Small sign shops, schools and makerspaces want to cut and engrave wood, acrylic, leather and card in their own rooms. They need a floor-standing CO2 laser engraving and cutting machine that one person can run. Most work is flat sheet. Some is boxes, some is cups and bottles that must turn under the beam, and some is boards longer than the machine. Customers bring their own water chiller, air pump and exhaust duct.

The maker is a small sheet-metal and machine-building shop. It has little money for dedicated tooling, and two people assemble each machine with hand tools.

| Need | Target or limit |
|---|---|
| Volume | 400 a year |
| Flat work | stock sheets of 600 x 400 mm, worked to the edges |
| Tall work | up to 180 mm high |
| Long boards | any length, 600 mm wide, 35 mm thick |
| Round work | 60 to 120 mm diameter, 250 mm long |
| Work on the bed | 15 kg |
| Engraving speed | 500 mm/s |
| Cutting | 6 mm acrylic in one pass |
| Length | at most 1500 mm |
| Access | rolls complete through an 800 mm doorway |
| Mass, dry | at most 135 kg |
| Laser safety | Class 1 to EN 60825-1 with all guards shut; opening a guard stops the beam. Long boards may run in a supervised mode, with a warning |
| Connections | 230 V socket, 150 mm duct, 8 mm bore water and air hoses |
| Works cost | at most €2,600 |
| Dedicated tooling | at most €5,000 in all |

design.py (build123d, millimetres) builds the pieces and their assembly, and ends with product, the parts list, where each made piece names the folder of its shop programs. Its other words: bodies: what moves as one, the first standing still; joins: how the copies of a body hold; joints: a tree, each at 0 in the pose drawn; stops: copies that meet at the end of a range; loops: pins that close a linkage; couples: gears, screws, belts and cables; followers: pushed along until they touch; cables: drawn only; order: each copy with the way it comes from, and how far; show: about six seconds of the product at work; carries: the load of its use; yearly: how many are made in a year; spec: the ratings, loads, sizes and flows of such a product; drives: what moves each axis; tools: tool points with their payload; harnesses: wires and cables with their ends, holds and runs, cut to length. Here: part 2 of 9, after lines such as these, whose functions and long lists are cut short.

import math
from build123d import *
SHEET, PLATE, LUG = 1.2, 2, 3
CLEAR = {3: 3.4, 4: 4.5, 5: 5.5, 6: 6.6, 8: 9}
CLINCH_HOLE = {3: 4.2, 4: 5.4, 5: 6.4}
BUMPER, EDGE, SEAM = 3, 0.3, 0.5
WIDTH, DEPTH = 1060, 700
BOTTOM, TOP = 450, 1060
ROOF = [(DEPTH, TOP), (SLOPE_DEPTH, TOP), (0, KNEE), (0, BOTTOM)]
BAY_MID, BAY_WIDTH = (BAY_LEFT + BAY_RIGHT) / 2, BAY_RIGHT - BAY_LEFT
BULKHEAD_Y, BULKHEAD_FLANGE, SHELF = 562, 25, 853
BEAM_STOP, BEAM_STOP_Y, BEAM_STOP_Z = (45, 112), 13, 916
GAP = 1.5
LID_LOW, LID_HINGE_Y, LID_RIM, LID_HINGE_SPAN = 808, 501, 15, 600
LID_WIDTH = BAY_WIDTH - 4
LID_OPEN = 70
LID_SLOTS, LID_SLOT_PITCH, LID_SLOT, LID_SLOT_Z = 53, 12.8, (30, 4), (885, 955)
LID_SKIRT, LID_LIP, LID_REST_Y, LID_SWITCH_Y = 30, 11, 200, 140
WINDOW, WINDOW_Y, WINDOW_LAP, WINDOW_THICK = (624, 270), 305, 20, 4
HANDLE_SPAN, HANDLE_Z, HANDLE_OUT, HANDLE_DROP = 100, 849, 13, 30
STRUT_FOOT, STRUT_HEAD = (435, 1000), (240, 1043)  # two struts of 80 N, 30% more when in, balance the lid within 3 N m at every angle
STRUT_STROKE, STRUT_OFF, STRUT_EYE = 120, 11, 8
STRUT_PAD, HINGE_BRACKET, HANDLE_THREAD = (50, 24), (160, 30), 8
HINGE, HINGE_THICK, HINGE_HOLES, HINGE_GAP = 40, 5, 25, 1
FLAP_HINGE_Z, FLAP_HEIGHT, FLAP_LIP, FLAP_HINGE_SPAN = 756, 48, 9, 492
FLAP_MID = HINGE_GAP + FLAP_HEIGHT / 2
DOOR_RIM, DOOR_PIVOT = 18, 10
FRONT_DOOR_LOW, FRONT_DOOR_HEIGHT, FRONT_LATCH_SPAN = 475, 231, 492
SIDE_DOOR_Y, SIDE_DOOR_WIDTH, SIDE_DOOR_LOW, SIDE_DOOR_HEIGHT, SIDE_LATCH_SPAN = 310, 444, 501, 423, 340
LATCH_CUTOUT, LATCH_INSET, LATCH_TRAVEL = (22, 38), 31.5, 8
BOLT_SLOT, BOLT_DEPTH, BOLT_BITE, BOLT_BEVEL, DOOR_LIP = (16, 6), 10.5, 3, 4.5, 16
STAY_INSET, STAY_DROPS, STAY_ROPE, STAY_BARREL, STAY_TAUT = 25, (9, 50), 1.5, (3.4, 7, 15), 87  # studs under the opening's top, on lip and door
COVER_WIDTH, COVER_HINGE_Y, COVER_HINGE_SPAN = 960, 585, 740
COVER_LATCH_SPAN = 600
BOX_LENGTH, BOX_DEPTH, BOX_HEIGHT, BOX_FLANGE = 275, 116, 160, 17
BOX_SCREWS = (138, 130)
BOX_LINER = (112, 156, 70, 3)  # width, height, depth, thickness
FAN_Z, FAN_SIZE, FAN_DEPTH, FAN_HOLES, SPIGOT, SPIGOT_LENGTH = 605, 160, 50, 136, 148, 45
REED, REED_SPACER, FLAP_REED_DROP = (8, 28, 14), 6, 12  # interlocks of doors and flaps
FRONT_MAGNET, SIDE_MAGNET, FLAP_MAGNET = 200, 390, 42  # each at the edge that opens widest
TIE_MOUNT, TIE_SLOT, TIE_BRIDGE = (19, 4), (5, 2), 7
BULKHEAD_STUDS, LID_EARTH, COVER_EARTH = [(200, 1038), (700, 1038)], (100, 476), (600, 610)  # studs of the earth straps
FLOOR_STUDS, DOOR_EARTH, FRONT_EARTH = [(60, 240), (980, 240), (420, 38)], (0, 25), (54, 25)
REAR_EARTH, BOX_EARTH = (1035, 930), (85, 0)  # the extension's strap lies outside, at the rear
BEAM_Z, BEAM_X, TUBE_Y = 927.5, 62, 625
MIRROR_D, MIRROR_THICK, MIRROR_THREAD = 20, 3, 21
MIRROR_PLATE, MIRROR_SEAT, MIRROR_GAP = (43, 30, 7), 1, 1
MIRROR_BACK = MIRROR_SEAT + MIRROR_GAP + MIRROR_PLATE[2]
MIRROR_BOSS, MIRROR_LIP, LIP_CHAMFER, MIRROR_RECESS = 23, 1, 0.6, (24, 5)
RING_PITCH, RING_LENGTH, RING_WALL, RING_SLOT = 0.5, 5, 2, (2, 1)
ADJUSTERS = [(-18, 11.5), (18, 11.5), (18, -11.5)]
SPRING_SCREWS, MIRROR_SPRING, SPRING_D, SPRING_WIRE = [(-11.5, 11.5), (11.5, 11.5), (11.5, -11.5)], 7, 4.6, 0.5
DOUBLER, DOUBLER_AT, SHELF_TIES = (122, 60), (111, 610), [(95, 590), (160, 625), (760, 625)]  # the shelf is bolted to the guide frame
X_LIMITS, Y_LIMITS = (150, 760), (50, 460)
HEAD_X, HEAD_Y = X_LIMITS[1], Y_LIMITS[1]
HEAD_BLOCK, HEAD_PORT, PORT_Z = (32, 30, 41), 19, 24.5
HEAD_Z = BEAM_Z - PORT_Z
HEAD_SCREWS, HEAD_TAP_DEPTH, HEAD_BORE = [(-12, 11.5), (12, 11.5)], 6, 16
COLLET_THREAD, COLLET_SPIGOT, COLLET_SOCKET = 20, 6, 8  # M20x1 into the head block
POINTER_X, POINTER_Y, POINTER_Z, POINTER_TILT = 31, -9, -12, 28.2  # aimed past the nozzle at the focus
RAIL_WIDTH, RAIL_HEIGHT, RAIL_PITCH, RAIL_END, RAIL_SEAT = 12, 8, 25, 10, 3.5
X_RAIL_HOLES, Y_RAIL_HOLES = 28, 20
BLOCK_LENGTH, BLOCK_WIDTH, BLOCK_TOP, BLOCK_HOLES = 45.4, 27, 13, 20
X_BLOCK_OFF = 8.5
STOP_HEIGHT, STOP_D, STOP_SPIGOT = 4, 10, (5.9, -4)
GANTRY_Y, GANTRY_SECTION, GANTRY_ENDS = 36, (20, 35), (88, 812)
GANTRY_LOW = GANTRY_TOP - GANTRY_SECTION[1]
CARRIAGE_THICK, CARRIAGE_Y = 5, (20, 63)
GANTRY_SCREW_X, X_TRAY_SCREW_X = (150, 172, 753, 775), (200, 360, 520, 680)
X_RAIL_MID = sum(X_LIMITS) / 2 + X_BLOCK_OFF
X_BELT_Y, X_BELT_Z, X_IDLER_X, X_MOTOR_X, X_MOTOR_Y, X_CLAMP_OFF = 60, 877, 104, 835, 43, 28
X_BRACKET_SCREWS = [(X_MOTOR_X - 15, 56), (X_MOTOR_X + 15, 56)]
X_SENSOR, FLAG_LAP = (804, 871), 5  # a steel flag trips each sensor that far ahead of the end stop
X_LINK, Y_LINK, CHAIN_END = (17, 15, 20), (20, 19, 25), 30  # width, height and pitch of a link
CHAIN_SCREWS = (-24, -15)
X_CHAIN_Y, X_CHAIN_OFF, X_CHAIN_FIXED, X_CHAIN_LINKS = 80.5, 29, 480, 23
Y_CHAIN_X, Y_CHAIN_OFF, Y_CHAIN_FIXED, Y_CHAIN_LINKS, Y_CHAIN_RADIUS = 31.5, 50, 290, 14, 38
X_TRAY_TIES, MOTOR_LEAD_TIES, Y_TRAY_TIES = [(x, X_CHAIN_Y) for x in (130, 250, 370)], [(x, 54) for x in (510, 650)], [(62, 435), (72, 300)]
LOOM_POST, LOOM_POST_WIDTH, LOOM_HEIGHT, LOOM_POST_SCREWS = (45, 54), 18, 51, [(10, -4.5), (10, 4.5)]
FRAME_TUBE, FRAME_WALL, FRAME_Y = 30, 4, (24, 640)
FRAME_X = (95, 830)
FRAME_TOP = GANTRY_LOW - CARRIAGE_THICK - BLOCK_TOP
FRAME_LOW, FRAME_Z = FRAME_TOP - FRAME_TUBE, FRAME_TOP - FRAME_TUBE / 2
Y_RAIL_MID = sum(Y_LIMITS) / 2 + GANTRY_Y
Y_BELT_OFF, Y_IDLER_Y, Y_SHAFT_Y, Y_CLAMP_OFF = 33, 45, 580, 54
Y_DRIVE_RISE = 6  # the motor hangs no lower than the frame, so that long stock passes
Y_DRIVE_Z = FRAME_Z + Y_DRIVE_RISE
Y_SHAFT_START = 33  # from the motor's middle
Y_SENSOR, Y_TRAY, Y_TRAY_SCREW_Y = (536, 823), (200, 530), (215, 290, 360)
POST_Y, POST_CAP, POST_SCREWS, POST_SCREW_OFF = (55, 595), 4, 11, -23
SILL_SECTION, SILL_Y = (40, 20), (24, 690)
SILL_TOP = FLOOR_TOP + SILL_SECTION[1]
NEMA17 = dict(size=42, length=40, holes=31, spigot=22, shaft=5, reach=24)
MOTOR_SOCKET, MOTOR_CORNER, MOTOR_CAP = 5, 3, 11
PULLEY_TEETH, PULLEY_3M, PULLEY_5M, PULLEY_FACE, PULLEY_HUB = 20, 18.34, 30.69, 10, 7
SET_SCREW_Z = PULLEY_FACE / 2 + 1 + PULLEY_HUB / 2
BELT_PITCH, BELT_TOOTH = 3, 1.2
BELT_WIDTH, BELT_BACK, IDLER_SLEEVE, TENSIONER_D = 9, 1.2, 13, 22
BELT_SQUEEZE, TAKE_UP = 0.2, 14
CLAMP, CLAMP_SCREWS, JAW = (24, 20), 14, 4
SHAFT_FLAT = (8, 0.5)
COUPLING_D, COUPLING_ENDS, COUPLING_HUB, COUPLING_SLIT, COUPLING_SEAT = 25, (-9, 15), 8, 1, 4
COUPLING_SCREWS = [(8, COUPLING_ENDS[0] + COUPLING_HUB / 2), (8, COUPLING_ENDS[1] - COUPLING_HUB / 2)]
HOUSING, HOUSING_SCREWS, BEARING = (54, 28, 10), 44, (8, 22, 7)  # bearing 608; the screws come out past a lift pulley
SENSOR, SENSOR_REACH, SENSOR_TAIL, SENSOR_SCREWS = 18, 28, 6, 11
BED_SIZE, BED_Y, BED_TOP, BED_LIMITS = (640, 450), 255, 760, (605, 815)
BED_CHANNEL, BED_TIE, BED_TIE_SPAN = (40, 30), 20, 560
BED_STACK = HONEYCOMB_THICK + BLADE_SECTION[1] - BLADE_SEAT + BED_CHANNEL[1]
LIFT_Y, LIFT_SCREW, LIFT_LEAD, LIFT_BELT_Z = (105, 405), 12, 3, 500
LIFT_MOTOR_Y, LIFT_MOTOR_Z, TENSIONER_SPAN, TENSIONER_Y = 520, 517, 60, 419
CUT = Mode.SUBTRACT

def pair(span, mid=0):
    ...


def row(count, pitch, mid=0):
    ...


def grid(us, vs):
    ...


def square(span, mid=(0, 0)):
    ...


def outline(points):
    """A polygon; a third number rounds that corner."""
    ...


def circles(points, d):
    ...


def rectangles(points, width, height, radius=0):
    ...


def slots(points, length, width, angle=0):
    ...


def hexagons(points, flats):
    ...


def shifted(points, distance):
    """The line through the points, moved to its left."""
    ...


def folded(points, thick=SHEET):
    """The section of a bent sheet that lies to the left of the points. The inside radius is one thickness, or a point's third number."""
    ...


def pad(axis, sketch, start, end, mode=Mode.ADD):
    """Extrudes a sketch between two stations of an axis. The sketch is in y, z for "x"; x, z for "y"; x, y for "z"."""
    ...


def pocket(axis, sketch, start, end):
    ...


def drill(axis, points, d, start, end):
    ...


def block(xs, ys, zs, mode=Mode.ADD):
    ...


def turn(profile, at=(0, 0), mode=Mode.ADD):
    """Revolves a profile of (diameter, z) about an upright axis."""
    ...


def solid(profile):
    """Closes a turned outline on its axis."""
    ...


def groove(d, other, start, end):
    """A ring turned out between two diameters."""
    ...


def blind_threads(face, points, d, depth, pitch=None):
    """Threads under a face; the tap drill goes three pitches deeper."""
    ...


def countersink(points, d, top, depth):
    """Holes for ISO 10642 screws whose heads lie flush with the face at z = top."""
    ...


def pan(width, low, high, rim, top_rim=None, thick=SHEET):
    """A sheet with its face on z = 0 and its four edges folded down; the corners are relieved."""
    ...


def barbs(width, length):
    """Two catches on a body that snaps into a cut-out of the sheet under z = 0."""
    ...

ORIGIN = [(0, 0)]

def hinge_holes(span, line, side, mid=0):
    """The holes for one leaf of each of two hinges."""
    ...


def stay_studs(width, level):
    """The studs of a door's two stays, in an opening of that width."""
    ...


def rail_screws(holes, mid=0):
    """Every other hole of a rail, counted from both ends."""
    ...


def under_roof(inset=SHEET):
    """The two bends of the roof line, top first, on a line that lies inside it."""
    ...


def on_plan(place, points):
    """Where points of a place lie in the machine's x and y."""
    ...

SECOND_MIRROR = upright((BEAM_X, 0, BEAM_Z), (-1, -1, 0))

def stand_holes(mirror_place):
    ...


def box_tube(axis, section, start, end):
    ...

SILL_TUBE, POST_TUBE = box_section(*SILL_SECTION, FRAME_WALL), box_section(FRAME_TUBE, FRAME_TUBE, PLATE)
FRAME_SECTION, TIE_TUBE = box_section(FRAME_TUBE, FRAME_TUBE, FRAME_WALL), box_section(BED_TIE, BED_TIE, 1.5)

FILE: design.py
LIFT_HOUSING_HOLES = [(0, v) for y in LIFT_Y for v in pair(HOUSING_SCREWS, y)]


def make_floor_sill():
    with BuildPart() as part:
        box_tube("y", SILL_TUBE, *SILL_Y)
        drill("z", LIFT_HOUSING_HOLES, 4, 0, SILL_SECTION[1])
    return part.part


POST_LENGTH = FRAME_LOW - POST_CAP - SILL_TOP
BED_SENSOR_Z = (BED_LIMITS[0] - BED_STACK + 2 * PLATE + FLAG_LAP, BED_LIMITS[1] - BED_STACK + BED_CHANNEL[1] - FLAG_LAP)  # the channel's flat wall is their flag
POST_SENSOR_HOLES = [(0, v) for z in BED_SENSOR_Z for v in pair(SENSOR_SCREWS, z - SILL_TOP)]


def make_post(sensors=False):
    with BuildPart() as part:
        box_tube("z", FRAME_SECTION if sensors else POST_TUBE, 0, POST_LENGTH)
        if sensors:
            drill("x", POST_SENSOR_HOLES, 3, -FRAME_TUBE, 0)
    return part.part


def make_sensor_post():
    return make_post(sensors=True)


def make_post_cap():
    half = FRAME_TUBE / 2
    with BuildPart() as part:
        pad("z", outline([(-half, half, 3), (-half, POST_SCREW_OFF - 8, 3), (half, POST_SCREW_OFF - 8, 3), (half, half, 3)]), 0, POST_CAP)
        drill("z", grid(pair(POST_SCREWS), [POST_SCREW_OFF]) + ORIGIN, CLEAR[5], 0, POST_CAP)  # the middle hole vents the post
    return part.part


def make_extension_body():
    """Top, front and bottom of the tube extension, about the tube's axis at the wall."""
    y, z, bend = BOX_DEPTH / 2, BOX_HEIGHT / 2, 2 * SHEET
    with BuildPart() as part:
        pad("x", folded([(y, z), (-y, z), (-y, -z), (y, -z)]), bend, BOX_LENGTH)
        pad("z", folded([(0, -y - BOX_FLANGE), (0, SHEET - y), (10, SHEET - y)][::-1]), bend - z, z - bend)
        pad("y", folded([(0, z + BOX_FLANGE / 2), (0, z - SHEET), (10, z - SHEET)]), bend - y, y)
        block((0, bend), (bend - y, y), (-z, SHEET - z))
        drill("x", grid([-BOX_SCREWS[0] / 2], pair(BOX_SCREWS[1])), CLEAR[4], 0, SHEET)
    return part.part


def make_extension_back():
    """Rear and end of the tube extension."""
    y, z = BOX_DEPTH / 2, BOX_HEIGHT / 2 - SHEET
    with BuildPart() as part:
        pad("z", folded([(BOX_LENGTH, SHEET - y), (BOX_LENGTH, y), (SHEET, y), (SHEET, y + BOX_FLANGE)]), -z, z)
        fillet(part.edges().filter_by(Axis.X).group_by(Axis.Y)[0], SHEET)
        drill("x", grid([BOX_SCREWS[0] / 2], pair(BOX_SCREWS[1])), CLEAR[4], 0, SHEET)
        drill("y", [BOX_EARTH], 4, y - SHEET, y)
    return part.part


def make_extension_liner():
    """Keeps the anode from sparking to the extension; its face is glued to the end wall."""
    width, height, depth, thick = BOX_LINER
    with BuildPart() as part:
        pan(width, *pair(height), depth, thick=thick)
    return part.part


def make_spigot_flange():
    with BuildPart() as part:
        pad("z", rectangles(ORIGIN, FAN_SIZE + 6, FAN_SIZE + 6, 10), 0, PLATE)
        drill("z", ORIGIN, SPIGOT - 2 * SHEET, 0, PLATE)
        drill("z", square(FAN_HOLES), CLEAR[4], 0, PLATE)
    return part.part


def make_sleeve(bore, outside, length):
    with BuildPart() as part:
        pad("z", circles(ORIGIN, outside), 0, length)
        drill("z", ORIGIN, bore, 0, length)
    return part.part


def make_exhaust_spigot():
    return make_sleeve(SPIGOT - 2 * SHEET, SPIGOT, SPIGOT_LENGTH)  # takes a 150 mm duct


# ======================================================================== Lid, flaps, doors

LID_REAR = LID_HINGE_Y - HINGE_GAP
WINDOW_STUDS = (grid(row(4, (WINDOW[0] + WINDOW_LAP) / 3), pair(WINDOW[1] + WINDOW_LAP, WINDOW_Y))
                + grid(pair(WINDOW[0] + WINDOW_LAP), [WINDOW_Y]))


def make_lid():
    with BuildPart() as part:
        pad("x", folded([(LID_REAR, TOP - LID_RIM), (LID_REAR, TOP), *ROOF[1:3], (0, LID_LOW), (LID_LIP, LID_LOW)]), *pair(LID_WIDTH))
        pocket("y", slots(grid(row(LID_SLOTS, LID_SLOT_PITCH), LID_SLOT_Z), *LID_SLOT, 90), 0, SHEET)
        drill("y", grid(pair(HANDLE_SPAN), [HANDLE_Z]), CLEAR[4], 0, SHEET)
        pocket("z", rectangles([(0, WINDOW_Y)], *WINDOW, 10), TOP - SHEET, TOP)
        drill("z", [*WINDOW_STUDS, (LID_EARTH[0] - BAY_MID, LID_EARTH[1])], 4, TOP - SHEET, TOP)
        drill("z", hinge_holes(LID_HINGE_SPAN, LID_HINGE_Y, -1), CLEAR[4], TOP - SHEET, TOP)
    return part.part


def make_lid_cheek():
    ridge, knee = shifted(ROOF, LID_SKIRT)[1:3]
    with BuildPart() as part:
        pad("x", outline([(LID_REAR - SHEET, TOP - LID_SKIRT), (LID_REAR - SHEET, TOP - SHEET, SHEET), *under_roof(), (SHEET, LID_LOW + SHEET, SHEET),
                          (LID_LIP, LID_LOW + SHEET), (LID_LIP, BEAM_STOP_Z + BEAM_STOP[1] / 2 + GAP), (*knee, 20), (*ridge, 20)]), *pair(PLATE))
        drill("x", [STRUT_HEAD], 6.2, *pair(PLATE))
    return part.part


def make_window():
    with BuildPart() as part:
        pad("z", rectangles([(0, WINDOW_Y)], WINDOW[0] + 2 * WINDOW_LAP, WINDOW[1] + 2 * WINDOW_LAP, 6), 0, WINDOW_THICK)
        drill("z", WINDOW_STUDS, 5.5, 0, WINDOW_THICK)
    return part.part


# Turned outlines are (diameter, z), grooves (diameter, outside, z, z). A strut's studs have their shoulder at z = 0.
CLIP_Z, STUD_D, STUD_END = STRUT_EYE + 0.4, 12, -STRUT_OFF - 13
STUD_JOURNAL = [(5, CLIP_Z + 2.5), (6, CLIP_Z + 2), (6, 0)]
CLIP_GROOVE = (4, 6, CLIP_Z, CLIP_Z + 0.75)  # DIN 6799, size 4
STUD_SHANK, STUD_RELIEF = [(4.6, STUD_END), (6, STUD_END + 0.7), (6, -STRUT_OFF)], (4.6, 6, -STRUT_OFF - 2, -STRUT_OFF)
STUD_COLLAR = STRUT_OFF - (BAY_WIDTH - LID_WIDTH) / 2 - PLATE
STUD_SPIGOT = [(6, -STUD_COLLAR - PLATE), (6, -STUD_COLLAR)]


def make_cabinet_stud():
    with BuildPart() as part:
        turn(solid([*STUD_JOURNAL, *STUD_SHANK[::-1]]))
        pad("z", hexagons(ORIGIN, STUD_D), -STRUT_OFF, 0)
        groove(*CLIP_GROOVE)
        groove(*STUD_RELIEF)
    return part.part


def make_lid_stud():
    with BuildPart() as part:
        turn(solid([*STUD_JOURNAL, (STUD_D, 0), (STUD_D, -STUD_COLLAR), *STUD_SPIGOT[::-1]]))
        groove(*CLIP_GROOVE)
    return part.part


LID_PIN = Vector(0, LID_HINGE_Y, TOP + HINGE_THICK)
STRUT_SHUT = math.dist(STRUT_FOOT, STRUT_HEAD)
STRUT_TRAVEL = (LID_PIN + (Vector(0, *STRUT_HEAD) - LID_PIN).rotate(Axis.X, -LID_OPEN) - Vector(0, *STRUT_FOOT)).length - STRUT_SHUT
STRUT_RESERVE = STRUT_STROKE - STRUT_TRAVEL  # left over with the lid shut
STRUT_PISTON = STRUT_SHUT - STRUT_RESERVE - 21


def make_strut_rod():
    with BuildPart() as part:
        turn([(0, 5), (6, 5), (6, STRUT_PISTON), (12.9, STRUT_PISTON), (12.9, STRUT_PISTON + 6), (0, STRUT_PISTON + 6)])
        pad("x", circles(ORIGIN, 15), *pair(STRUT_EYE))
        drill("x", ORIGIN, 6.1, *pair(STRUT_EYE))
    return part.part


def make_strut_cylinder():
    gland, end = STRUT_PISTON - STRUT_TRAVEL, STRUT_SHUT
    with BuildPart() as part:
        turn([(6.1, gland - 14), (15, gland - 14), (15, end - 13), (7, end - 10), (7, end - 5), (0, end - 5), (0, end - 15), (13, end - 15), (13, gland), (6.1, gland)])
        pad("x", circles([(0, end)], 15), *pair(STRUT_EYE))
        drill("x", [(0, end)], 6.1, *pair(STRUT_EYE))
    return part.part


def make_handle_post():
    with BuildPart() as part:
        turn([(0, -HANDLE_THREAD), (4, -HANDLE_THREAD), (4, 0), (11, 0), (11, HANDLE_OUT + 6, 3), (0, HANDLE_OUT + 6)])
        block(pair(4.2), pair(12), (HANDLE_OUT - 4.5, HANDLE_OUT + 6), CUT)
        pad("x", circles([(0, HANDLE_OUT)], 3), *pair(6))
    return part.part


def make_handle_bow():
    left, right = pair(HANDLE_SPAN)
    with BuildPart() as part:
        with BuildLine():
            FilletPolyline((left, -6.5), (left, -HANDLE_DROP), (right, -HANDLE_DROP), (right, -6.5), radius=10)
        with BuildSketch(Plane((left, -6.5, 0), z_dir=(0, -1, 0))):
            Circle(4)
        sweep()
        for x in (left, right):
            pad("x", slots([(-3, 0)], 13, 6.6), *pair(4, x))
        drill("x", ORIGIN, 3.1, left - 3, right + 3)
    return part.part


def hinge_leaf(side):
    far = side * HINGE / 2
    pad("z", outline([(-HINGE / 2, side * HINGE_GAP), (HINGE / 2, side * HINGE_GAP), (HINGE / 2, far, 3), (-HINGE / 2, far, 3)]), 0, HINGE_THICK)
    countersink(grid(pair(HINGE_HOLES), [side * HINGE_HOLES / 2]), 4, HINGE_THICK, HINGE_THICK)
    pad("x", circles([(0, HINGE_THICK)], 9), *pair(HINGE))


def make_hinge_fixed_leaf():
    with BuildPart() as part:
        hinge_leaf(-1)
        block(pair(HINGE / 2), pair(10.6), (0, 2 * HINGE_THICK), CUT)
        pad("x", circles([(0, HINGE_THICK)], 4), *pair(HINGE))
    return part.part


def make_hinge_moving_leaf():
    with BuildPart() as part:
        hinge_leaf(1)
        for side in (-1, 1):
            block((side * (HINGE / 4 - 0.1), side * HINGE / 2), pair(10.6), (0, 2 * HINGE_THICK), CUT)
        drill("x", [(0, HINGE_THICK)], 4.1, *pair(HINGE))
    return part.part


def make_latch_body():
    width, length = LATCH_CUTOUT
    with BuildPart() as part:
        pad("z", rectangles(ORIGIN, width + 4, length + 5, 2), 0, 2)
        chamfer(part.edges().group_by(Axis.Z)[-1], 0.8)
        block(pair(width - 0.2), pair(length - 0.2), (-15, 0))
        barbs(width, 16)
        block(pair(16.2), pair(length), (-13.1, -1.9), CUT)
        pocket("z", rectangles(ORIGIN, 15, 30, 1.5), -2, 2)
    return part.part


def make_latch_slider():
    tip = LATCH_INSET + BOLT_BITE
    with BuildPart() as part:
        block(pair(16), (-16, 18), (-13, -2))
        pad("x", outline([(18, -8), (tip, -8), (tip, BOLT_BEVEL - 13), (tip - BOLT_BEVEL, -13), (18, -13)]), *pair(12))  # the frame meets only the bevel
        pocket("z", rectangles([(0, 7)], 13, 14, 1.5), -11, -2)  # finger recess
        pocket("z", rectangles(grid([0], row(4, 2.5, -7)), 13, 1), -2.5, -2)  # grip ribs
    return part.part


def make_flap():
    """About its hinge line."""
    width = BAY_WIDTH - 2 * GAP
    with BuildPart() as part:
        pan(width, HINGE_GAP, HINGE_GAP + FLAP_HEIGHT, DOOR_RIM, FLAP_LIP)
        pocket("x", outline([(FLAP_HEIGHT, -FLAP_LIP), (FLAP_HEIGHT, -DOOR_RIM), (FLAP_HEIGHT - 8, -DOOR_RIM)]), *pair(width))  # swings clear of the lid
        pocket("z", rectangles(grid(pair(BAY_WIDTH - 2 * LATCH_INSET), [FLAP_MID]), *LATCH_CUTOUT[::-1]), -SHEET, 0)
        pocket("x", rectangles([(FLAP_MID, -BOLT_DEPTH)], *BOLT_SLOT), *pair(width))
        drill("z", hinge_holes(FLAP_HINGE_SPAN, 0, 1), CLEAR[4], -SHEET, 0)
    return part.part


def door(width, height, latch_span):
    """A door for an opening of that size, about the middle of the opening's lower edge."""
    pan(width - 2 * GAP, GAP, height - GAP, DOOR_RIM)
    pocket("z", rectangles(grid(pair(latch_span), [height - LATCH_INSET]), *LATCH_CUTOUT), -SHEET, 0)
    pocket("y", rectangles(grid(pair(latch_span), [-BOLT_DEPTH]), *BOLT_SLOT), height - GAP - SHEET, height)
    drill("x", [(DOOR_PIVOT, -DOOR_PIVOT)], 4.2, *pair(width))
    drill("z", stay_studs(width, height - STAY_DROPS[1]), 4, -SHEET, 0)
    pocket("y", rectangles(stay_studs(width, -DOOR_RIM), 14, DOOR_RIM, 2), height - GAP - SHEET, height)  # passes the stays' nuts


def make_front_door():
    with BuildPart() as part:
        door(BAY_WIDTH, FRONT_DOOR_HEIGHT, FRONT_LATCH_SPAN)
        pocket("z", slots(grid(row(5, 108), row(14, 11.6, 96)), 30, 3), -SHEET, 0)
        drill("z", [FRONT_EARTH], 4, -SHEET, 0)
    return part.part


def make_side_door():
    with BuildPart() as part:
        door(SIDE_DOOR_WIDTH, SIDE_DOOR_HEIGHT, SIDE_LATCH_SPAN)
        pocket("z", slots(grid(row(5, 60), row(19, 15.5, 194)), 36, 5), -SHEET, 0)
        pocket("x", rectangles([(SIDE_MAGNET, -BOLT_DEPTH)], REED[1], 9, 1), -SIDE_DOOR_WIDTH / 2, 0)  # the interlock's magnet looks through
        drill("z", [DOOR_EARTH], 4, -SHEET, 0)
    return part.part


def make_tube_cover():
    low = SHELF + BUMPER
    with BuildPart() as part:
        pad("x", folded([(DEPTH - DOOR_RIM, low), (DEPTH, low), (DEPTH, TOP), (COVER_HINGE_Y + HINGE_GAP, TOP), (COVER_HINGE_Y + HINGE_GAP, TOP - 10)]),
            *pair(COVER_WIDTH - 2 * GAP))
        drill("z", hinge_holes(COVER_HINGE_SPAN, COVER_HINGE_Y, 1), CLEAR[4], TOP - SHEET, TOP)
        drill("z", [(COVER_EARTH[0] - WIDTH / 2, COVER_EARTH[1])], 4, TOP - SHEET, TOP)
        pocket("y", rectangles(grid(pair(COVER_LATCH_SPAN), [SHELF + LATCH_INSET]), *LATCH_CUTOUT), DEPTH - SHEET, DEPTH)
        pocket("z", rectangles(grid(pair(COVER_LATCH_SPAN), [DEPTH - BOLT_DEPTH]), *BOLT_SLOT), low, low + SHEET)
    return part.part


PIVOT_HEAD = (8, 3.5)
PIVOT_SHANK, PIVOT_RELIEF = [(3, -14), (3.9, -13.5), (3.9, -7.2), (5, -6.65), (5, 0)], (3.9, 5, -1.2, 0)


def make_pivot_screw():
    with BuildPart() as part:
        pad("z", hexagons(ORIGIN, PIVOT_HEAD[0]), 0, PIVOT_HEAD[1])
        turn(solid(PIVOT_SHANK))
        groove(*PIVOT_RELIEF)
    return part.part


# ======================================================================== Guides and drive parts

def make_rail(holes):
    """Mini rail 12, along x."""
    length, places = (holes - 1) * RAIL_PITCH + 2 * RAIL_END, grid(row(holes, RAIL_PITCH), [0])
    with BuildPart() as part:
        block(pair(length), pair(RAIL_WIDTH), (0, RAIL_HEIGHT))
        pocket("x", rectangles(grid(pair(RAIL_WIDTH), [5.5]), 2, 2), *pair(length))  # ball tracks
        drill("z", places, 3.5, 0, RAIL_HEIGHT)
        drill("z", places, 6, RAIL_SEAT, RAIL_HEIGHT)
    return part.part


def make_guide_block():
    with BuildPart() as part:
        block(pair(BLOCK_LENGTH), pair(BLOCK_WIDTH - 1), (3, BLOCK_TOP - 0.5))  # end caps with wipers
        block(pair(32.4), pair(BLOCK_WIDTH), (3, BLOCK_TOP))
        block(pair(BLOCK_LENGTH), pair(RAIL_WIDTH + 0.1), (0, RAIL_HEIGHT + 0.05), CUT)
        pad("x", rectangles(grid(pair(RAIL_WIDTH + 0.1), [5.5]), 1.9, 1.9), *pair(BLOCK_LENGTH))  # rows of balls
        drill("z", square(BLOCK_HOLES), 3, BLOCK_TOP - 4.5, BLOCK_TOP)
        for side in (-1, 1):
            face, screws = side * BLOCK_LENGTH / 2, grid(pair(19), [8])
            drill("x", [(0, BLOCK_TOP - 2.7)], 2, face, face - side * 5)  # oil hole
            drill("x", screws, 3.6, face, face - side)  # the wiper's two screws
            pad("x", circles(screws, 3), face - side * 0.1, face - side)
    return part.part


STOP_OUTLINE = [(STOP_SPIGOT[0] - 2 * EDGE, STOP_SPIGOT[1]), (STOP_SPIGOT[0], STOP_SPIGOT[1] + EDGE), (STOP_SPIGOT[0], 0), (STOP_D, 0), (STOP_D, STOP_HEIGHT)]


def make_rail_stop():
    """Its spigot stands in the rail's last counterbore, and takes the blow off the screw."""
    with BuildPart() as part:
        turn(solid(STOP_OUTLINE))
        countersink(ORIGIN, 3, STOP_HEIGHT, STOP_HEIGHT - STOP_SPIGOT[1])
    return part.part


def make_stop_buffer():
    return make_sleeve(STOP_D + 0.1, (X_RAIL_HOLES - 1) * RAIL_PITCH - (X_LIMITS[1] - X_LIMITS[0]) - BLOCK_LENGTH, STOP_HEIGHT)


def make_stepper_case(frame, through=False, lead=False):
    """Mounting face on z = 0, body below. Its socket, or the bush of its lead, looks toward x."""
    size, length, tapped = frame["size"], frame["length"], frame is NEMA17
    with BuildPart() as part:
        block(pair(size), pair(size), (-length, 0))
        chamfer(part.edges().filter_by(Axis.Z), MOTOR_CORNER)
        pad("z", circles(ORIGIN, frame["spigot"]), 0, 1.6)
        if tapped:
            drill("z", square(frame["holes"]), 3, -5, 0)
        else:
            drill("z", square(frame["holes"]), 5, -5, 0)
            pocket("z", rectangles(square(size), 21, 21, 4), -length, -5)
        for axis in "xy":
            pocket(axis, rectangles(grid(pair(size), (-MOTOR_CAP, MOTOR_CAP - length)), 2 * SEAM, SEAM), *pair(size))  # seams of the end caps
        if lead:
            pad("x", circles([(0, 6 - length)], 8), size / 2, size / 2 + MOTOR_SOCKET)
        else:
            block((size / 2, size / 2 + MOTOR_SOCKET), pair(16), (2 - length, 10 - length))
            block((size / 2, size / 2 + MOTOR_SOCKET), pair(14), (3 - length, 9 - length), CUT)
        drill("z", ORIGIN, size / 2 + 0.4, 7.9 - length, -7.9)
        drill("z", ORIGIN, frame["shaft"] + 0.1, -length if through else 2 - length, 2)
    return part.part


def make_stepper_rotor(frame, through=False):
    """Each shaft end has a flat toward x."""
    length, d, reach = frame["length"], frame["shaft"], 12 if through else frame["reach"]
    with BuildPart() as part:
        pad("z", circles(ORIGIN, d), -length - reach if through else 3 - length, reach)
        pad("z", circles(ORIGIN, frame["size"] / 2), 8 - length, -8)
        for span in [(3, reach), (-length - reach, -length - 3)][:1 + through]:
            block((d / 2 - SHAFT_FLAT[1], d), pair(d), span, CUT)
    return part.part


def belt_wheel(outside, groove, flanged=True):
    """A wheel about the belt's middle plane; grooves of that depth, if any."""
    with BuildSketch() as teeth:
        Circle(outside / 2)
        if groove:
            with PolarLocations(outside / 2, PULLEY_TEETH):
                SlotOverall(2 * groove, 1.5 * groove, mode=CUT)
    pad("z", teeth.sketch, *pair(PULLEY_FACE))
    for side in (-1, 1):
        pad("z", circles(ORIGIN, round(outside + 4)) if flanged else teeth.sketch, side * PULLEY_FACE / 2, side * (PULLEY_FACE / 2 + 1))


def make_pulley(outside, bore, flanged=True):
    hub = PULLEY_FACE / 2 + 1
    with BuildPart() as part:
        belt_wheel(outside, BELT_TOOTH if outside == PULLEY_3M else 2.1, flanged)
        pad("z", circles(ORIGIN, bore + 10), hub, hub + PULLEY_HUB)
        drill("z", ORIGIN, bore, -hub, hub + PULLEY_HUB)
        drill("x", [(0, SET_SCREW_Z)], 4, 0, outside)
    return part.part


def make_idler_wheel(outside, groove, flanged=True):
    with BuildPart() as part:
        belt_wheel(outside, groove, flanged)
        drill("z", ORIGIN, 8.1, *pair(IDLER_SLEEVE))
        drill("z", ORIGIN, 11.1, *pair(8.2))
    return part.part


def make_idler_sleeve():
    with BuildPart() as part:
        pad("z", circles(ORIGIN, 8), *pair(IDLER_SLEEVE))
        pad("z", circles(ORIGIN, 11), *pair(8))  # the two ball rows
        drill("z", ORIGIN, 5.1, *pair(IDLER_SLEEVE))
    return part.part


SPACER_D, SPACER_BORE = 10, 5.2
X_SPACER = X_BELT_Y - GANTRY_Y - GANTRY_SECTION[0] / 2 - IDLER_SLEEVE / 2
Y_SPACER = Y_BELT_OFF - FRAME_TUBE / 2 - IDLER_SLEEVE / 2
TENSIONER_SPACER = LIFT_MOTOR_Z - PLATE - LIFT_BELT_Z - IDLER_SLEEVE / 2
SHELF_SPACER = SHELF - SHEET - LUG - FRAME_TOP


def make_spacer(length):
    with BuildPart() as part:
        pad("z", circles(ORIGIN, SPACER_D), 0, length)
        chamfer(part.edges().filter_by(GeomType.CIRCLE), EDGE)
        drill("z", ORIGIN, SPACER_BORE, 0, length)
    return part.part


def make_x_idler_spacer():
    return make_spacer(X_SPACER)


def make_y_idler_spacer():
    return make_spacer(Y_SPACER)


def make_tensioner_spacer():
    return make_spacer(TENSIONER_SPACER)


def make_shelf_spacer():
    return make_spacer(SHELF_SPACER)


def wrapped(wheels):
    """The area inside a line drawn anticlockwise round wheels (x, y, radius); one of negative radius presses on it from outside."""
    following = [*wheels[1:], wheels[0]]
    normals = [math.atan2(b[1] - a[1], b[0] - a[0]) - math.acos((a[2] - b[2]) / math.dist(a[:2], b[:2])) for a, b in zip(wheels, following)]

    def on(wheel, angle):
        return wheel[0] + wheel[2] * math.cos(angle), wheel[1] + wheel[2] * math.sin(angle)

    with BuildSketch() as sketch:
        with BuildLine():
            for a, b, arrive, leave in zip(wheels, following, normals, [*normals[1:], normals[0]]):
                wrap = (leave - arrive) % math.tau - (math.tau if b[2] < 0 else 0)
                Line(on(a, arrive), on(b, arrive))
                ThreePointArc(on(b, arrive), on(b, arrive + wrap / 2), on(b, leave))
        make_face()
    return sketch.sketch


def make_belt(wheels, toothed=False):
    """The belt's back lies on the tips of the pulleys; teeth are drawn only on free runs that lie open"""
    with BuildPart() as part:
        pad("z", wrapped([(x, y, r + BELT_BACK) for x, y, r in wheels]), *pair(BELT_WIDTH))
        inside = wrapped(wheels)
        pocket("z", inside, *pair(BELT_WIDTH))
        if toothed:
            teeth = [run @ (0.5 + u / run.length) for run in inside.edges().filter_by(GeomType.LINE) for u in row(int(run.length / BELT_PITCH) - 3, BELT_PITCH)]
            pad("z", circles(teeth, 0.7 * BELT_PITCH), *pair(BELT_WIDTH))
    return part.part


def make_axis_belt(centres):
    # An open belt whose ends meet in its clamp; drawn endless
    return make_belt([(0, 0, PULLEY_3M / 2), (centres, 0, PULLEY_3M / 2)])


def make_lift_belt():
    r, back = PULLEY_5M / 2, -TENSIONER_D / 2 - BELT_BACK
    (left, right), (front, rear), (near, far) = FRAME_X, LIFT_Y, pair(TENSIONER_SPAN, BAY_MID)
    return make_belt([(left, front, r), (right, front, r), (right, rear, r), (far, TENSIONER_Y, back), (BAY_MID, LIFT_MOTOR_Y, r),
                      (near, TENSIONER_Y, back), (left, rear, r)])


BELT_GROOVE, CLAMP_HOLE = (BELT_WIDTH + 0.2, BELT_BACK - BELT_SQUEEZE), 3.2
X_CLAMP_HEIGHT = HEAD_Z - PLATE - X_BELT_Z - PULLEY_3M / 2
Y_CLAMP_HEIGHT = GANTRY_LOW - CARRIAGE_THICK - Y_DRIVE_Z - PULLEY_3M / 2


def make_belt_clamp(height):
    """Stands on its jaw, with the belt's two ends in the groove along x."""
    with BuildPart() as part:
        block(pair(CLAMP[0]), pair(CLAMP[1]), (0, height))
        block(pair(CLAMP[0]), pair(BELT_GROOVE[0]), (0, BELT_GROOVE[1]), CUT)
        drill("z", grid([0], pair(CLAMP_SCREWS)), CLAMP_HOLE, 0, height)
    return part.part


def make_x_belt_clamp():
    return make_belt_clamp(X_CLAMP_HEIGHT)


def make_y_belt_clamp():
    return make_belt_clamp(Y_CLAMP_HEIGHT)


JAW_GROOVES, JAW_GROOVE = row(8, BELT_PITCH), 2


def make_clamp_jaw():
    """Its grooves take four teeth of each end of the 3M belt."""
    with BuildPart() as part:
        pad("z", rectangles(ORIGIN, *CLAMP), -JAW, 0)
        pocket("y", slots(grid(JAW_GROOVES, [0]), 2 * BELT_TOOTH, JAW_GROOVE, 90), *pair(CLAMP[1]))
        drill("z", grid([0], pair(CLAMP_SCREWS)), 3, -JAW, 0)
    return part.part


BEARING_SEAT, BEARING_SHOULDER, HOUSING_CORNER = BEARING[1] - 0.01, 18, 6  # housing seat 608, K7


def make_bearing_housing():
    height = HOUSING[2]
    with BuildPart() as part:
        pad("z", rectangles(ORIGIN, *HOUSING[:2], HOUSING_CORNER), 0, height)
        drill("z", ORIGIN, BEARING_SEAT, height - BEARING[2], height)
        chamfer(part.faces().sort_by(Axis.Z)[-1].inner_wires()[0].edges(), EDGE)
        drill("z", ORIGIN, BEARING_SHOULDER, 0, height)
        drill("z", grid(pair(HOUSING_SCREWS), [0]), CLEAR[4], 0, height)
    return part.part


def make_sensor():
    """Lies on z = 0, about its screws, and looks along y."""
    with BuildPart() as part:
        pad("y", rectangles([(0, SENSOR / 2)], SENSOR, SENSOR, 1), -SENSOR_TAIL, SENSOR_REACH)
        drill("z", grid(pair(SENSOR_SCREWS), [0]), 3.2, 0, SENSOR)
    return part.part

def make_chain(link, links, drop, back):
    """A drag chain from its moving pin at the origin along x, round its bend and back to its fixed pin, which lies that far below and behind."""
    width, height, pitch = link
    radius, length = drop / 2, links * pitch
    upper = (length - math.pi * radius - back) / 2

    def pin(run):
        angle = min(max(run - upper, 0) / radius, math.pi)
        return Vector(min(run, upper) + radius * math.sin(angle) - max(run - upper - math.pi * radius, 0), radius * (math.cos(angle) - 1))

    pins = [pin(i * pitch) for i in range(links + 1)]
    middles = [Location((a + b) / 2, math.degrees(math.atan2((b - a).Y, (b - a).X))) for a, b in zip(pins, pins[1:])]
    with BuildSketch() as cheeks:
        with Locations(*middles):
            Rectangle(pitch - 4, height)
        with Locations(*pins):
            Circle(height / 2 - 0.3)
            Circle(2, mode=CUT)
    with BuildSketch() as bars:
        with Locations(*middles), GridLocations(0, height - 2, 1, 2):
            Rectangle(0.6 * pitch, 2)
    with BuildSketch() as seam:
        with BuildLine():
            edge = CenterArc((pitch / 2, 0), height / 2 - 0.8, -80, 160)
        SlotArc(edge, SEAM)
    with BuildSketch() as relief:
        with Locations(*middles[:-1]):
            add(seam.sketch)  # where each link laps the next
        with Locations(*pins[1:-1]):
            Circle(0.3 * height)  # the hollow round each pin
    with BuildPart() as part:
        pad("y", bars.sketch, *pair(width - 5))
        for side in (-1, 1):
            pad("y", cheeks.sketch, side * (width / 2 - 2.5), side * width / 2)
            pocket("y", relief.sketch, side * (width / 2 - SEAM), side * width / 2)
    return part.part


def make_x_chain():
    return make_chain(X_LINK, X_CHAIN_LINKS, HEAD_Z - GANTRY_LOW, HEAD_X + X_CHAIN_OFF - X_CHAIN_FIXED)


def make_y_chain():
    return make_chain(Y_LINK, Y_CHAIN_LINKS, 2 * Y_CHAIN_RADIUS, HEAD_Y + Y_CHAIN_OFF - Y_CHAIN_FIXED)


def make_chain_end(link):
    """Stands on z = 0, its pins over the origin; the chain leaves along x."""
    width, height, _ = link
    half, mid = width / 2, height / 2
    cheek = outline([(-CHAIN_END, 0), (6, 0, 5), (6, height, 5), (-16, height), (-CHAIN_END, 8)])
    with BuildPart() as part:
        block((-CHAIN_END, -9), (-half, half), (0, 2))
        block((-12, 3), pair(5), (2, 3.7))  # tongue for the cable tie
        for side in (-1, 1):
            pad("y", cheek, side * half, side * (half + 1.5))
            pad("y", circles([(0, mid)], 3.8), side * (half - 0.6), side * half)
        drill("z", grid(CHAIN_SCREWS, [0]), CLEAR[3], 0, 2)
    return part.part


# ======================================================================== Inner frame and Y drive

FRAME_RAIL_HOLES, FRAME_POST_HOLES = grid([0], rail_screws(Y_RAIL_HOLES, Y_RAIL_MID)), grid(pair(POST_SCREWS), [y + POST_SCREW_OFF for y in POST_Y])
FRAME_BEARING_HOLES, FRAME_SHAFT_HOLE = grid(pair(HOUSING_SCREWS, Y_SHAFT_Y), [Y_DRIVE_RISE]), 9
FRAME_TIE_HOLES, REAR_TIE_HOLES = [(0, SHELF_TIES[0][1])], [(x - BAY_MID, 0) for x, _ in SHELF_TIES[1:]]
FRAME_TRAY_HOLES, FRAME_SENSOR_HOLES = grid([0], Y_TRAY_SCREW_Y), grid(pair(SENSOR_SCREWS, Y_SENSOR[0]), [Y_SENSOR[1] - FRAME_Z])


def make_frame_side(inward):
    half = FRAME_TUBE / 2
    with BuildPart() as part:
        box_tube("y", FRAME_SECTION, *FRAME_Y)
        drill("z", FRAME_RAIL_HOLES, 3, 0, half)
        drill("z", FRAME_POST_HOLES + LIFT_HOUSING_HOLES, 4, -half, 0)
        drill("x", FRAME_BEARING_HOLES, 4, 0, inward * half)
        drill("x", [(Y_SHAFT_Y, Y_DRIVE_RISE)], FRAME_SHAFT_HOLE, -half, half)  # the cross shaft goes in through here
        pocket("x", slots([(Y_IDLER_Y, Y_DRIVE_RISE)], TAKE_UP, CLEAR[5]), -half, half)  # belt take-up
        if inward > 0:
            drill("z", FRAME_TRAY_HOLES, 4, -half, 0)
            drill("z", FRAME_TIE_HOLES, 5, 0, half)
            drill("x", FRAME_SENSOR_HOLES, 3, -half, 0)
    return part.part


def make_left_frame_tube():
    return make_frame_side(1)


def make_right_frame_tube():
    return make_frame_side(-1)


FRAME_INSIDE = FRAME_X[1] - FRAME_X[0] - FRAME_TUBE
Y_MOTOR_FACE, Y_BRACKET_SCREWS = NEMA17["length"] / 2, (36, 54)


def make_rear_frame_tube():
    with BuildPart() as part:
        box_tube("x", FRAME_SECTION, *pair(FRAME_INSIDE))
        drill("y", grid([Y_MOTOR_FACE + x for x in Y_BRACKET_SCREWS], [0]), 4, -FRAME_TUBE / 2, 0)
        drill("z", REAR_TIE_HOLES, 5, 0, FRAME_TUBE / 2)
    return part.part


def motor_holes(axis, frame, mid, start, end):
    """NEMA mount: the spigot's hole and four for the screws."""
    drill(axis, [mid], frame["spigot"] + 0.3, start, end)
    drill(axis, square(frame["holes"], mid), CLEAR[3 if frame is NEMA17 else 4], start, end)


def make_y_motor_bracket():
    """About the motor's face."""
    back = FRAME_Y[1] - FRAME_TUBE - Y_SHAFT_Y
    with BuildPart() as part:
        pad("z", folded([(Y_BRACKET_SCREWS[1] + 8, back), (0, back), (0, -NEMA17["size"] / 2)], PLATE), *pair(NEMA17["size"]))
        motor_holes("x", NEMA17, (0, 0), 0, PLATE)
        drill("y", grid(Y_BRACKET_SCREWS, [-Y_DRIVE_RISE]), CLEAR[4], back - PLATE, back)
    return part.part


Y_SHAFT_LENGTH = FRAME_INSIDE / 2 - (HOUSING[2] - BEARING[2]) - Y_SHAFT_START
SHAFT_D = BEARING[0] - 0.02  # f7: it slides through bearing and pulley by hand
PULLEY_FLAT = FRAME_X[1] - BAY_MID - Y_BELT_OFF - SET_SCREW_Z - Y_SHAFT_START


def make_cross_shaft():
    """It stops on the step in its coupling's bore, and retaining compound keeps it from creeping in its bearing."""
    with BuildPart() as part:
        pad("z", circles(ORIGIN, SHAFT_D), 0, Y_SHAFT_LENGTH)
        chamfer(part.edges().filter_by(GeomType.CIRCLE), 0.5)
        pocket("y", rectangles([(BEARING[0] / 2, PULLEY_FLAT)], 2 * SHAFT_FLAT[1], SHAFT_FLAT[0]), *pair(BEARING[0]))  # for the pulley's set screw
    return part.part


def make_coupling():
    """The motor's shaft enters from below, the cross shaft from above. Its slit hubs clamp at any angle, which sets the gantry square."""
    (low, high), radius, slit = COUPLING_ENDS, COUPLING_D / 2, COUPLING_SLIT
    with BuildPart() as part:
        turn([(NEMA17["shaft"], low), (COUPLING_D, low), (COUPLING_D, high), (BEARING[0], high), (BEARING[0], 0), (NEMA17["shaft"], 0)])
        for face, root, inward in ((low, low + COUPLING_HUB, slit), (high, high - COUPLING_HUB, -slit)):
            block((0, radius), pair(slit), (face, root), CUT)
            block((0, radius), pair(COUPLING_D), (root, root + inward), CUT)
        drill("y", COUPLING_SCREWS, 3, -radius, 0)
        drill("y", COUPLING_SCREWS, CLEAR[3], 0, radius)
        drill("y", COUPLING_SCREWS, 6, COUPLING_SEAT, radius)
    return part.part


Y_TRAY_Z = GANTRY_LOW - 2 * Y_CHAIN_RADIUS


def tie_bridges(points, angle):
    """Pairs of slots for cable ties in a sheet under z = 0; the cables run at that angle."""
    for point in points:
        pocket("z", Pos(*point) * Rot(0, 0, angle) * slots(grid([0], pair(TIE_BRIDGE)), *TIE_SLOT), -SHEET, 0)


def make_y_chain_tray():
    """Hangs under the left frame tube; the upper face of its floor is z = 0."""
    edge, web, tube, top = Y_CHAIN_X - 12, FRAME_X[0] - 10, FRAME_X[0] + 10, FRAME_LOW - Y_TRAY_Z
    with BuildPart() as part:
        pad("y", folded([(edge, -SHEET), (web, -SHEET), (web, top - SHEET), (tube, top - SHEET)]), *Y_TRAY)
        block((web - 16, tube), (Y_TRAY_SCREW_Y[-1] + 15, Y_TRAY[1]), (-SHEET, top), CUT)
        drill("z", grid([FRAME_X[0]], Y_TRAY_SCREW_Y), CLEAR[4], top - SHEET, top)
        drill("z", grid([Y_CHAIN_X], [Y_CHAIN_FIXED + u for u in CHAIN_SCREWS]), CLEAR[3], -SHEET, 0)
        tie_bridges(Y_TRAY_TIES, 90)
    return part.part


# ======================================================================== Gantry

def carriage_holes(rail_x, inward):
    """What both carriages have, as (points, diameter, how it is finished): holes for guide block, belt clamp and beam."""
    return [(square(BLOCK_HOLES, (rail_x, GANTRY_Y)), CLEAR[3], {"countersink": 2.24 * 3}),
            (grid(pair(CLAMP_SCREWS, rail_x + inward * Y_BELT_OFF), [Y_CLAMP_OFF]), CLEAR[3], {}),
            (grid(GANTRY_SCREW_X[:2] if inward > 0 else GANTRY_SCREW_X[2:], [GANTRY_Y]), CLEAR[4], {})]


LEFT_CARRIAGE_HOLES = [*carriage_holes(FRAME_X[0], 1), (stand_holes(SECOND_MIRROR), 4, {"tap": True}),
                       (grid([Y_CHAIN_X], [Y_CHAIN_OFF + u for u in CHAIN_SCREWS]) + on_plan(Pos(*LOOM_POST), LOOM_POST_SCREWS), 3, {"tap": True})]
RIGHT_CARRIAGE_HOLES = [*carriage_holes(FRAME_X[1], -1), (X_BRACKET_SCREWS, 4, {"tap": True})]


def drill_carriage(holes):
    for points, d, finished in holes:
        countersink(points, 3, 0, CARRIAGE_THICK) if "countersink" in finished else drill("z", points, d, -CARRIAGE_THICK, 0)


def make_left_carriage():
    (front, rear), inner, outer = CARRIAGE_Y, GANTRY_SCREW_X[1] + 8, Y_CHAIN_X - 10
    with BuildPart() as part:
        pad("z", outline([(BEAM_X - 18, rear, 3), (BEAM_X - 18, Y_CHAIN_OFF - 4, 4), (outer, Y_CHAIN_OFF - 4, 3), (outer, front, 3), (BEAM_X - 20, front, 4),
                          (BEAM_X + 12, -20, 4), (BEAM_X + 40, -20, 4), (BEAM_X + 40, front, 4), (inner, front, 3), (inner, rear, 3)]), -CARRIAGE_THICK, 0)
        drill_carriage(LEFT_CARRIAGE_HOLES)
    return part.part


def make_right_carriage():
    (front, rear), inner, outer = CARRIAGE_Y, GANTRY_SCREW_X[2] - 8, X_MOTOR_X + NEMA17["size"] / 2
    with BuildPart() as part:
        pad("z", outline([(inner, front, 3), (outer, front, 3), (outer, rear, 3), (inner, rear, 3)]), -CARRIAGE_THICK, 0)
        drill_carriage(RIGHT_CARRIAGE_HOLES)
    return part.part


BEAM_WALLS = (3, 5)
BEAM_RAIL_HOLES, BEAM_FOOT_HOLES = grid(rail_screws(X_RAIL_HOLES, X_RAIL_MID), [0]), grid(sorted(GANTRY_SCREW_X + X_TRAY_SCREW_X), [0])
BEAM_SLOT, BEAM_SENSOR_HOLES = [(X_IDLER_X, X_BELT_Z - GANTRY_LOW)], grid(pair(SENSOR_SCREWS, X_SENSOR[0]), [X_SENSOR[1] - GANTRY_LOW])


def make_gantry_beam():
    """Stands on z = 0; its top and bottom walls are thick enough to tap."""
    width, height = GANTRY_SECTION
    with BuildPart() as part:
        pad("x", rectangles([(0, height / 2)], width, height, 1), *GANTRY_ENDS)
        pocket("x", rectangles([(0, height / 2)], width - 2 * BEAM_WALLS[0], height - 2 * BEAM_WALLS[1], 1.5), *GANTRY_ENDS)
        drill("z", BEAM_RAIL_HOLES, 3, height / 2, height)
        drill("z", BEAM_FOOT_HOLES, 4, 0, height / 2)
        pocket("y", slots(BEAM_SLOT, TAKE_UP, CLEAR[5]), *pair(width))  # belt take-up
        drill("y", BEAM_SENSOR_HOLES, 3, -width / 2, 0)
    return part.part


def make_x_motor_bracket():
    with BuildPart() as part:
        pad("x", folded([(X_MOTOR_Y, X_BELT_Z - GANTRY_LOW + NEMA17["size"] / 2), (X_MOTOR_Y, 0), (CARRIAGE_Y[1], 0)], PLATE), *pair(NEMA17["size"]))
        motor_holes("y", NEMA17, (0, X_BELT_Z - GANTRY_LOW), X_MOTOR_Y, X_MOTOR_Y + PLATE)
        drill("z", [(x - X_MOTOR_X, y) for x, y in X_BRACKET_SCREWS], CLEAR[4], 0, PLATE)
    return part.part


def make_loom_post():
    """Keeps the loom between the two chains off the second mirror and under the laser beam; its foot is the flag of the Y home sensor."""
    (front, rear), tube, tip = pair(LOOM_POST_WIDTH), FRAME_X[0] - FRAME_TUBE / 2 - LOOM_POST[0], Y_SENSOR[0] + FLAG_LAP - HEAD_Y - LOOM_POST[1]
    toe = tube - SENSOR
    with BuildPart() as part:
        pad("y", folded([(0, LOOM_HEIGHT + 8), (0, 0), (toe, 0)], PLATE), front, rear)
        pad("z", outline([(toe, front), (tube, front, 2), (tube, tip, 2), (toe, tip, 2)]), 0, PLATE)
        drill("z", LOOM_POST_SCREWS, CLEAR[3], 0, PLATE)
        pocket("x", slots(grid([0], pair(TIE_BRIDGE, LOOM_HEIGHT)), *TIE_SLOT), 0, PLATE)
    return part.part


def make_x_chain_tray():
    """Its upper face is z = 0."""
    front, edge = GANTRY_Y - GANTRY_SECTION[0] / 2, X_CHAIN_Y + 12
    with BuildPart() as part:
        pad("x", folded([(front, -SHEET), (edge, -SHEET), (edge, 10)]), *GANTRY_ENDS)
        for span in zip(GANTRY_ENDS, (X_TRAY_SCREW_X[0] - 12, X_TRAY_SCREW_X[-1] + 12)):
            block(span, (front, X_CHAIN_Y - 14), (-SHEET, 0), CUT)
        drill("z", grid(X_TRAY_SCREW_X, [GANTRY_Y]), CLEAR[4], -SHEET, 0)
        drill("z", grid([X_CHAIN_FIXED + u for u in CHAIN_SCREWS], [X_CHAIN_Y]), CLEAR[3], -SHEET, 0)
        tie_bridges(X_TRAY_TIES + MOTOR_LEAD_TIES, 0)
    return part.part


# ======================================================================== Head and optics

X_BLOCK_SCREWS = square(BLOCK_HOLES, (X_BLOCK_OFF, GANTRY_Y))


def make_head_plate():
    left, front, right, rear = -HEAD_BLOCK[0] / 2 - 2, -HEAD_BLOCK[1] / 2 - 2, 37, X_CHAIN_Y + 11
    tip, beam = X_SENSOR[0] + FLAG_LAP - HEAD_X, GANTRY_Y - GANTRY_SECTION[0] / 2
    flag = [(right, beam - SENSOR, 2), (tip, beam - SENSOR, 2), (tip, beam, 2), (right, beam, 2)]
    with BuildPart() as part:
        pad("z", outline([(left, front, 3), (right, front, 3), *flag, (right, rear, 3), (-9, rear, 3), (-9, 20, 2), (left, 20, 2)]), -PLATE, 0)
        drill("z", ORIGIN, COLLET_THREAD + 0.3, -PLATE, 0)
        drill("z", [*X_BLOCK_SCREWS, *HEAD_SCREWS, (POINTER_X, POINTER_Y), *grid([X_CLAMP_OFF], pair(CLAMP_SCREWS, X_BELT_Y))], CLEAR[3], -PLATE, 0)
        drill("z", grid([X_CHAIN_OFF + u for u in CHAIN_SCREWS], [X_CHAIN_Y]), CLINCH_HOLE[3], -PLATE, 0)
    return part.part


THIRD_MIRROR = Plane((0, 0, PORT_Z), (1, 0, -1), (1, 0, 1))


def make_head_block():
    length, width, height = HEAD_BLOCK
    seat = THIRD_MIRROR.offset(MIRROR_SEAT)
    with BuildPart() as part:
        block(pair(length), pair(width), (0, height))
        split(bisect_by=seat, keep=Keep.BOTTOM)
        drill("x", [(0, PORT_Z)], HEAD_PORT, -length / 2, 0)
        drill("z", ORIGIN, HEAD_BORE, 0, PORT_Z)
        blind_threads(-Plane.XY, ORIGIN, COLLET_THREAD, COLLET_SOCKET, 1)
        blind_threads(Plane.XY.rotated((0, 180, 0)), HEAD_SCREWS, 3, HEAD_TAP_DEPTH)
        extrude(seat * circles(ORIGIN, MIRROR_RECESS[0]), -MIRROR_RECESS[1], mode=CUT)
        blind_threads(seat, SPRING_SCREWS, 3, HEAD_TAP_DEPTH)
    return part.part


MIRROR_FRONT = MIRROR_SEAT + MIRROR_GAP
MIRROR_CELL = [(MIRROR_D - 2, -MIRROR_LIP), (MIRROR_THREAD - RING_PITCH, 0), (MIRROR_THREAD, MIRROR_FRONT)]  # bores and their floors; M21x0.5


def make_mirror_plate():
    """About the middle of the mirror's face."""
    with BuildPart() as part:
        block(pair(MIRROR_PLATE[0]), pair(MIRROR_PLATE[1]), (MIRROR_FRONT, MIRROR_BACK))
        chamfer(part.edges().filter_by(Axis.Z), 1)
        pad("z", circles(ORIGIN, MIRROR_BOSS), -MIRROR_LIP, MIRROR_FRONT)
        for d, floor in MIRROR_CELL:
            drill("z", ORIGIN, d, floor, MIRROR_BACK)
        chamfer(part.faces().sort_by(Axis.Z)[0].inner_wires()[0].edges(), LIP_CHAMFER)
        drill("z", ADJUSTERS, 3, MIRROR_FRONT, MIRROR_BACK)
        drill("z", SPRING_SCREWS, CLEAR[3], MIRROR_FRONT, MIRROR_BACK)
    return part.part


def make_disc(d, thick):
    with BuildPart() as part:
        pad("z", circles(ORIGIN, d), 0, thick)
    return part.part


def make_mirror_ring():
    with BuildPart() as part:
        pad("z", circles(ORIGIN, MIRROR_THREAD), 0, RING_LENGTH)
        chamfer(part.edges().filter_by(GeomType.CIRCLE), EDGE)
        drill("z", ORIGIN, MIRROR_THREAD - 2 * RING_WALL, 0, RING_LENGTH)
        block(pair(MIRROR_THREAD), pair(RING_SLOT[0]), (RING_LENGTH - RING_SLOT[1], RING_LENGTH), CUT)  # key slot
    return part.part
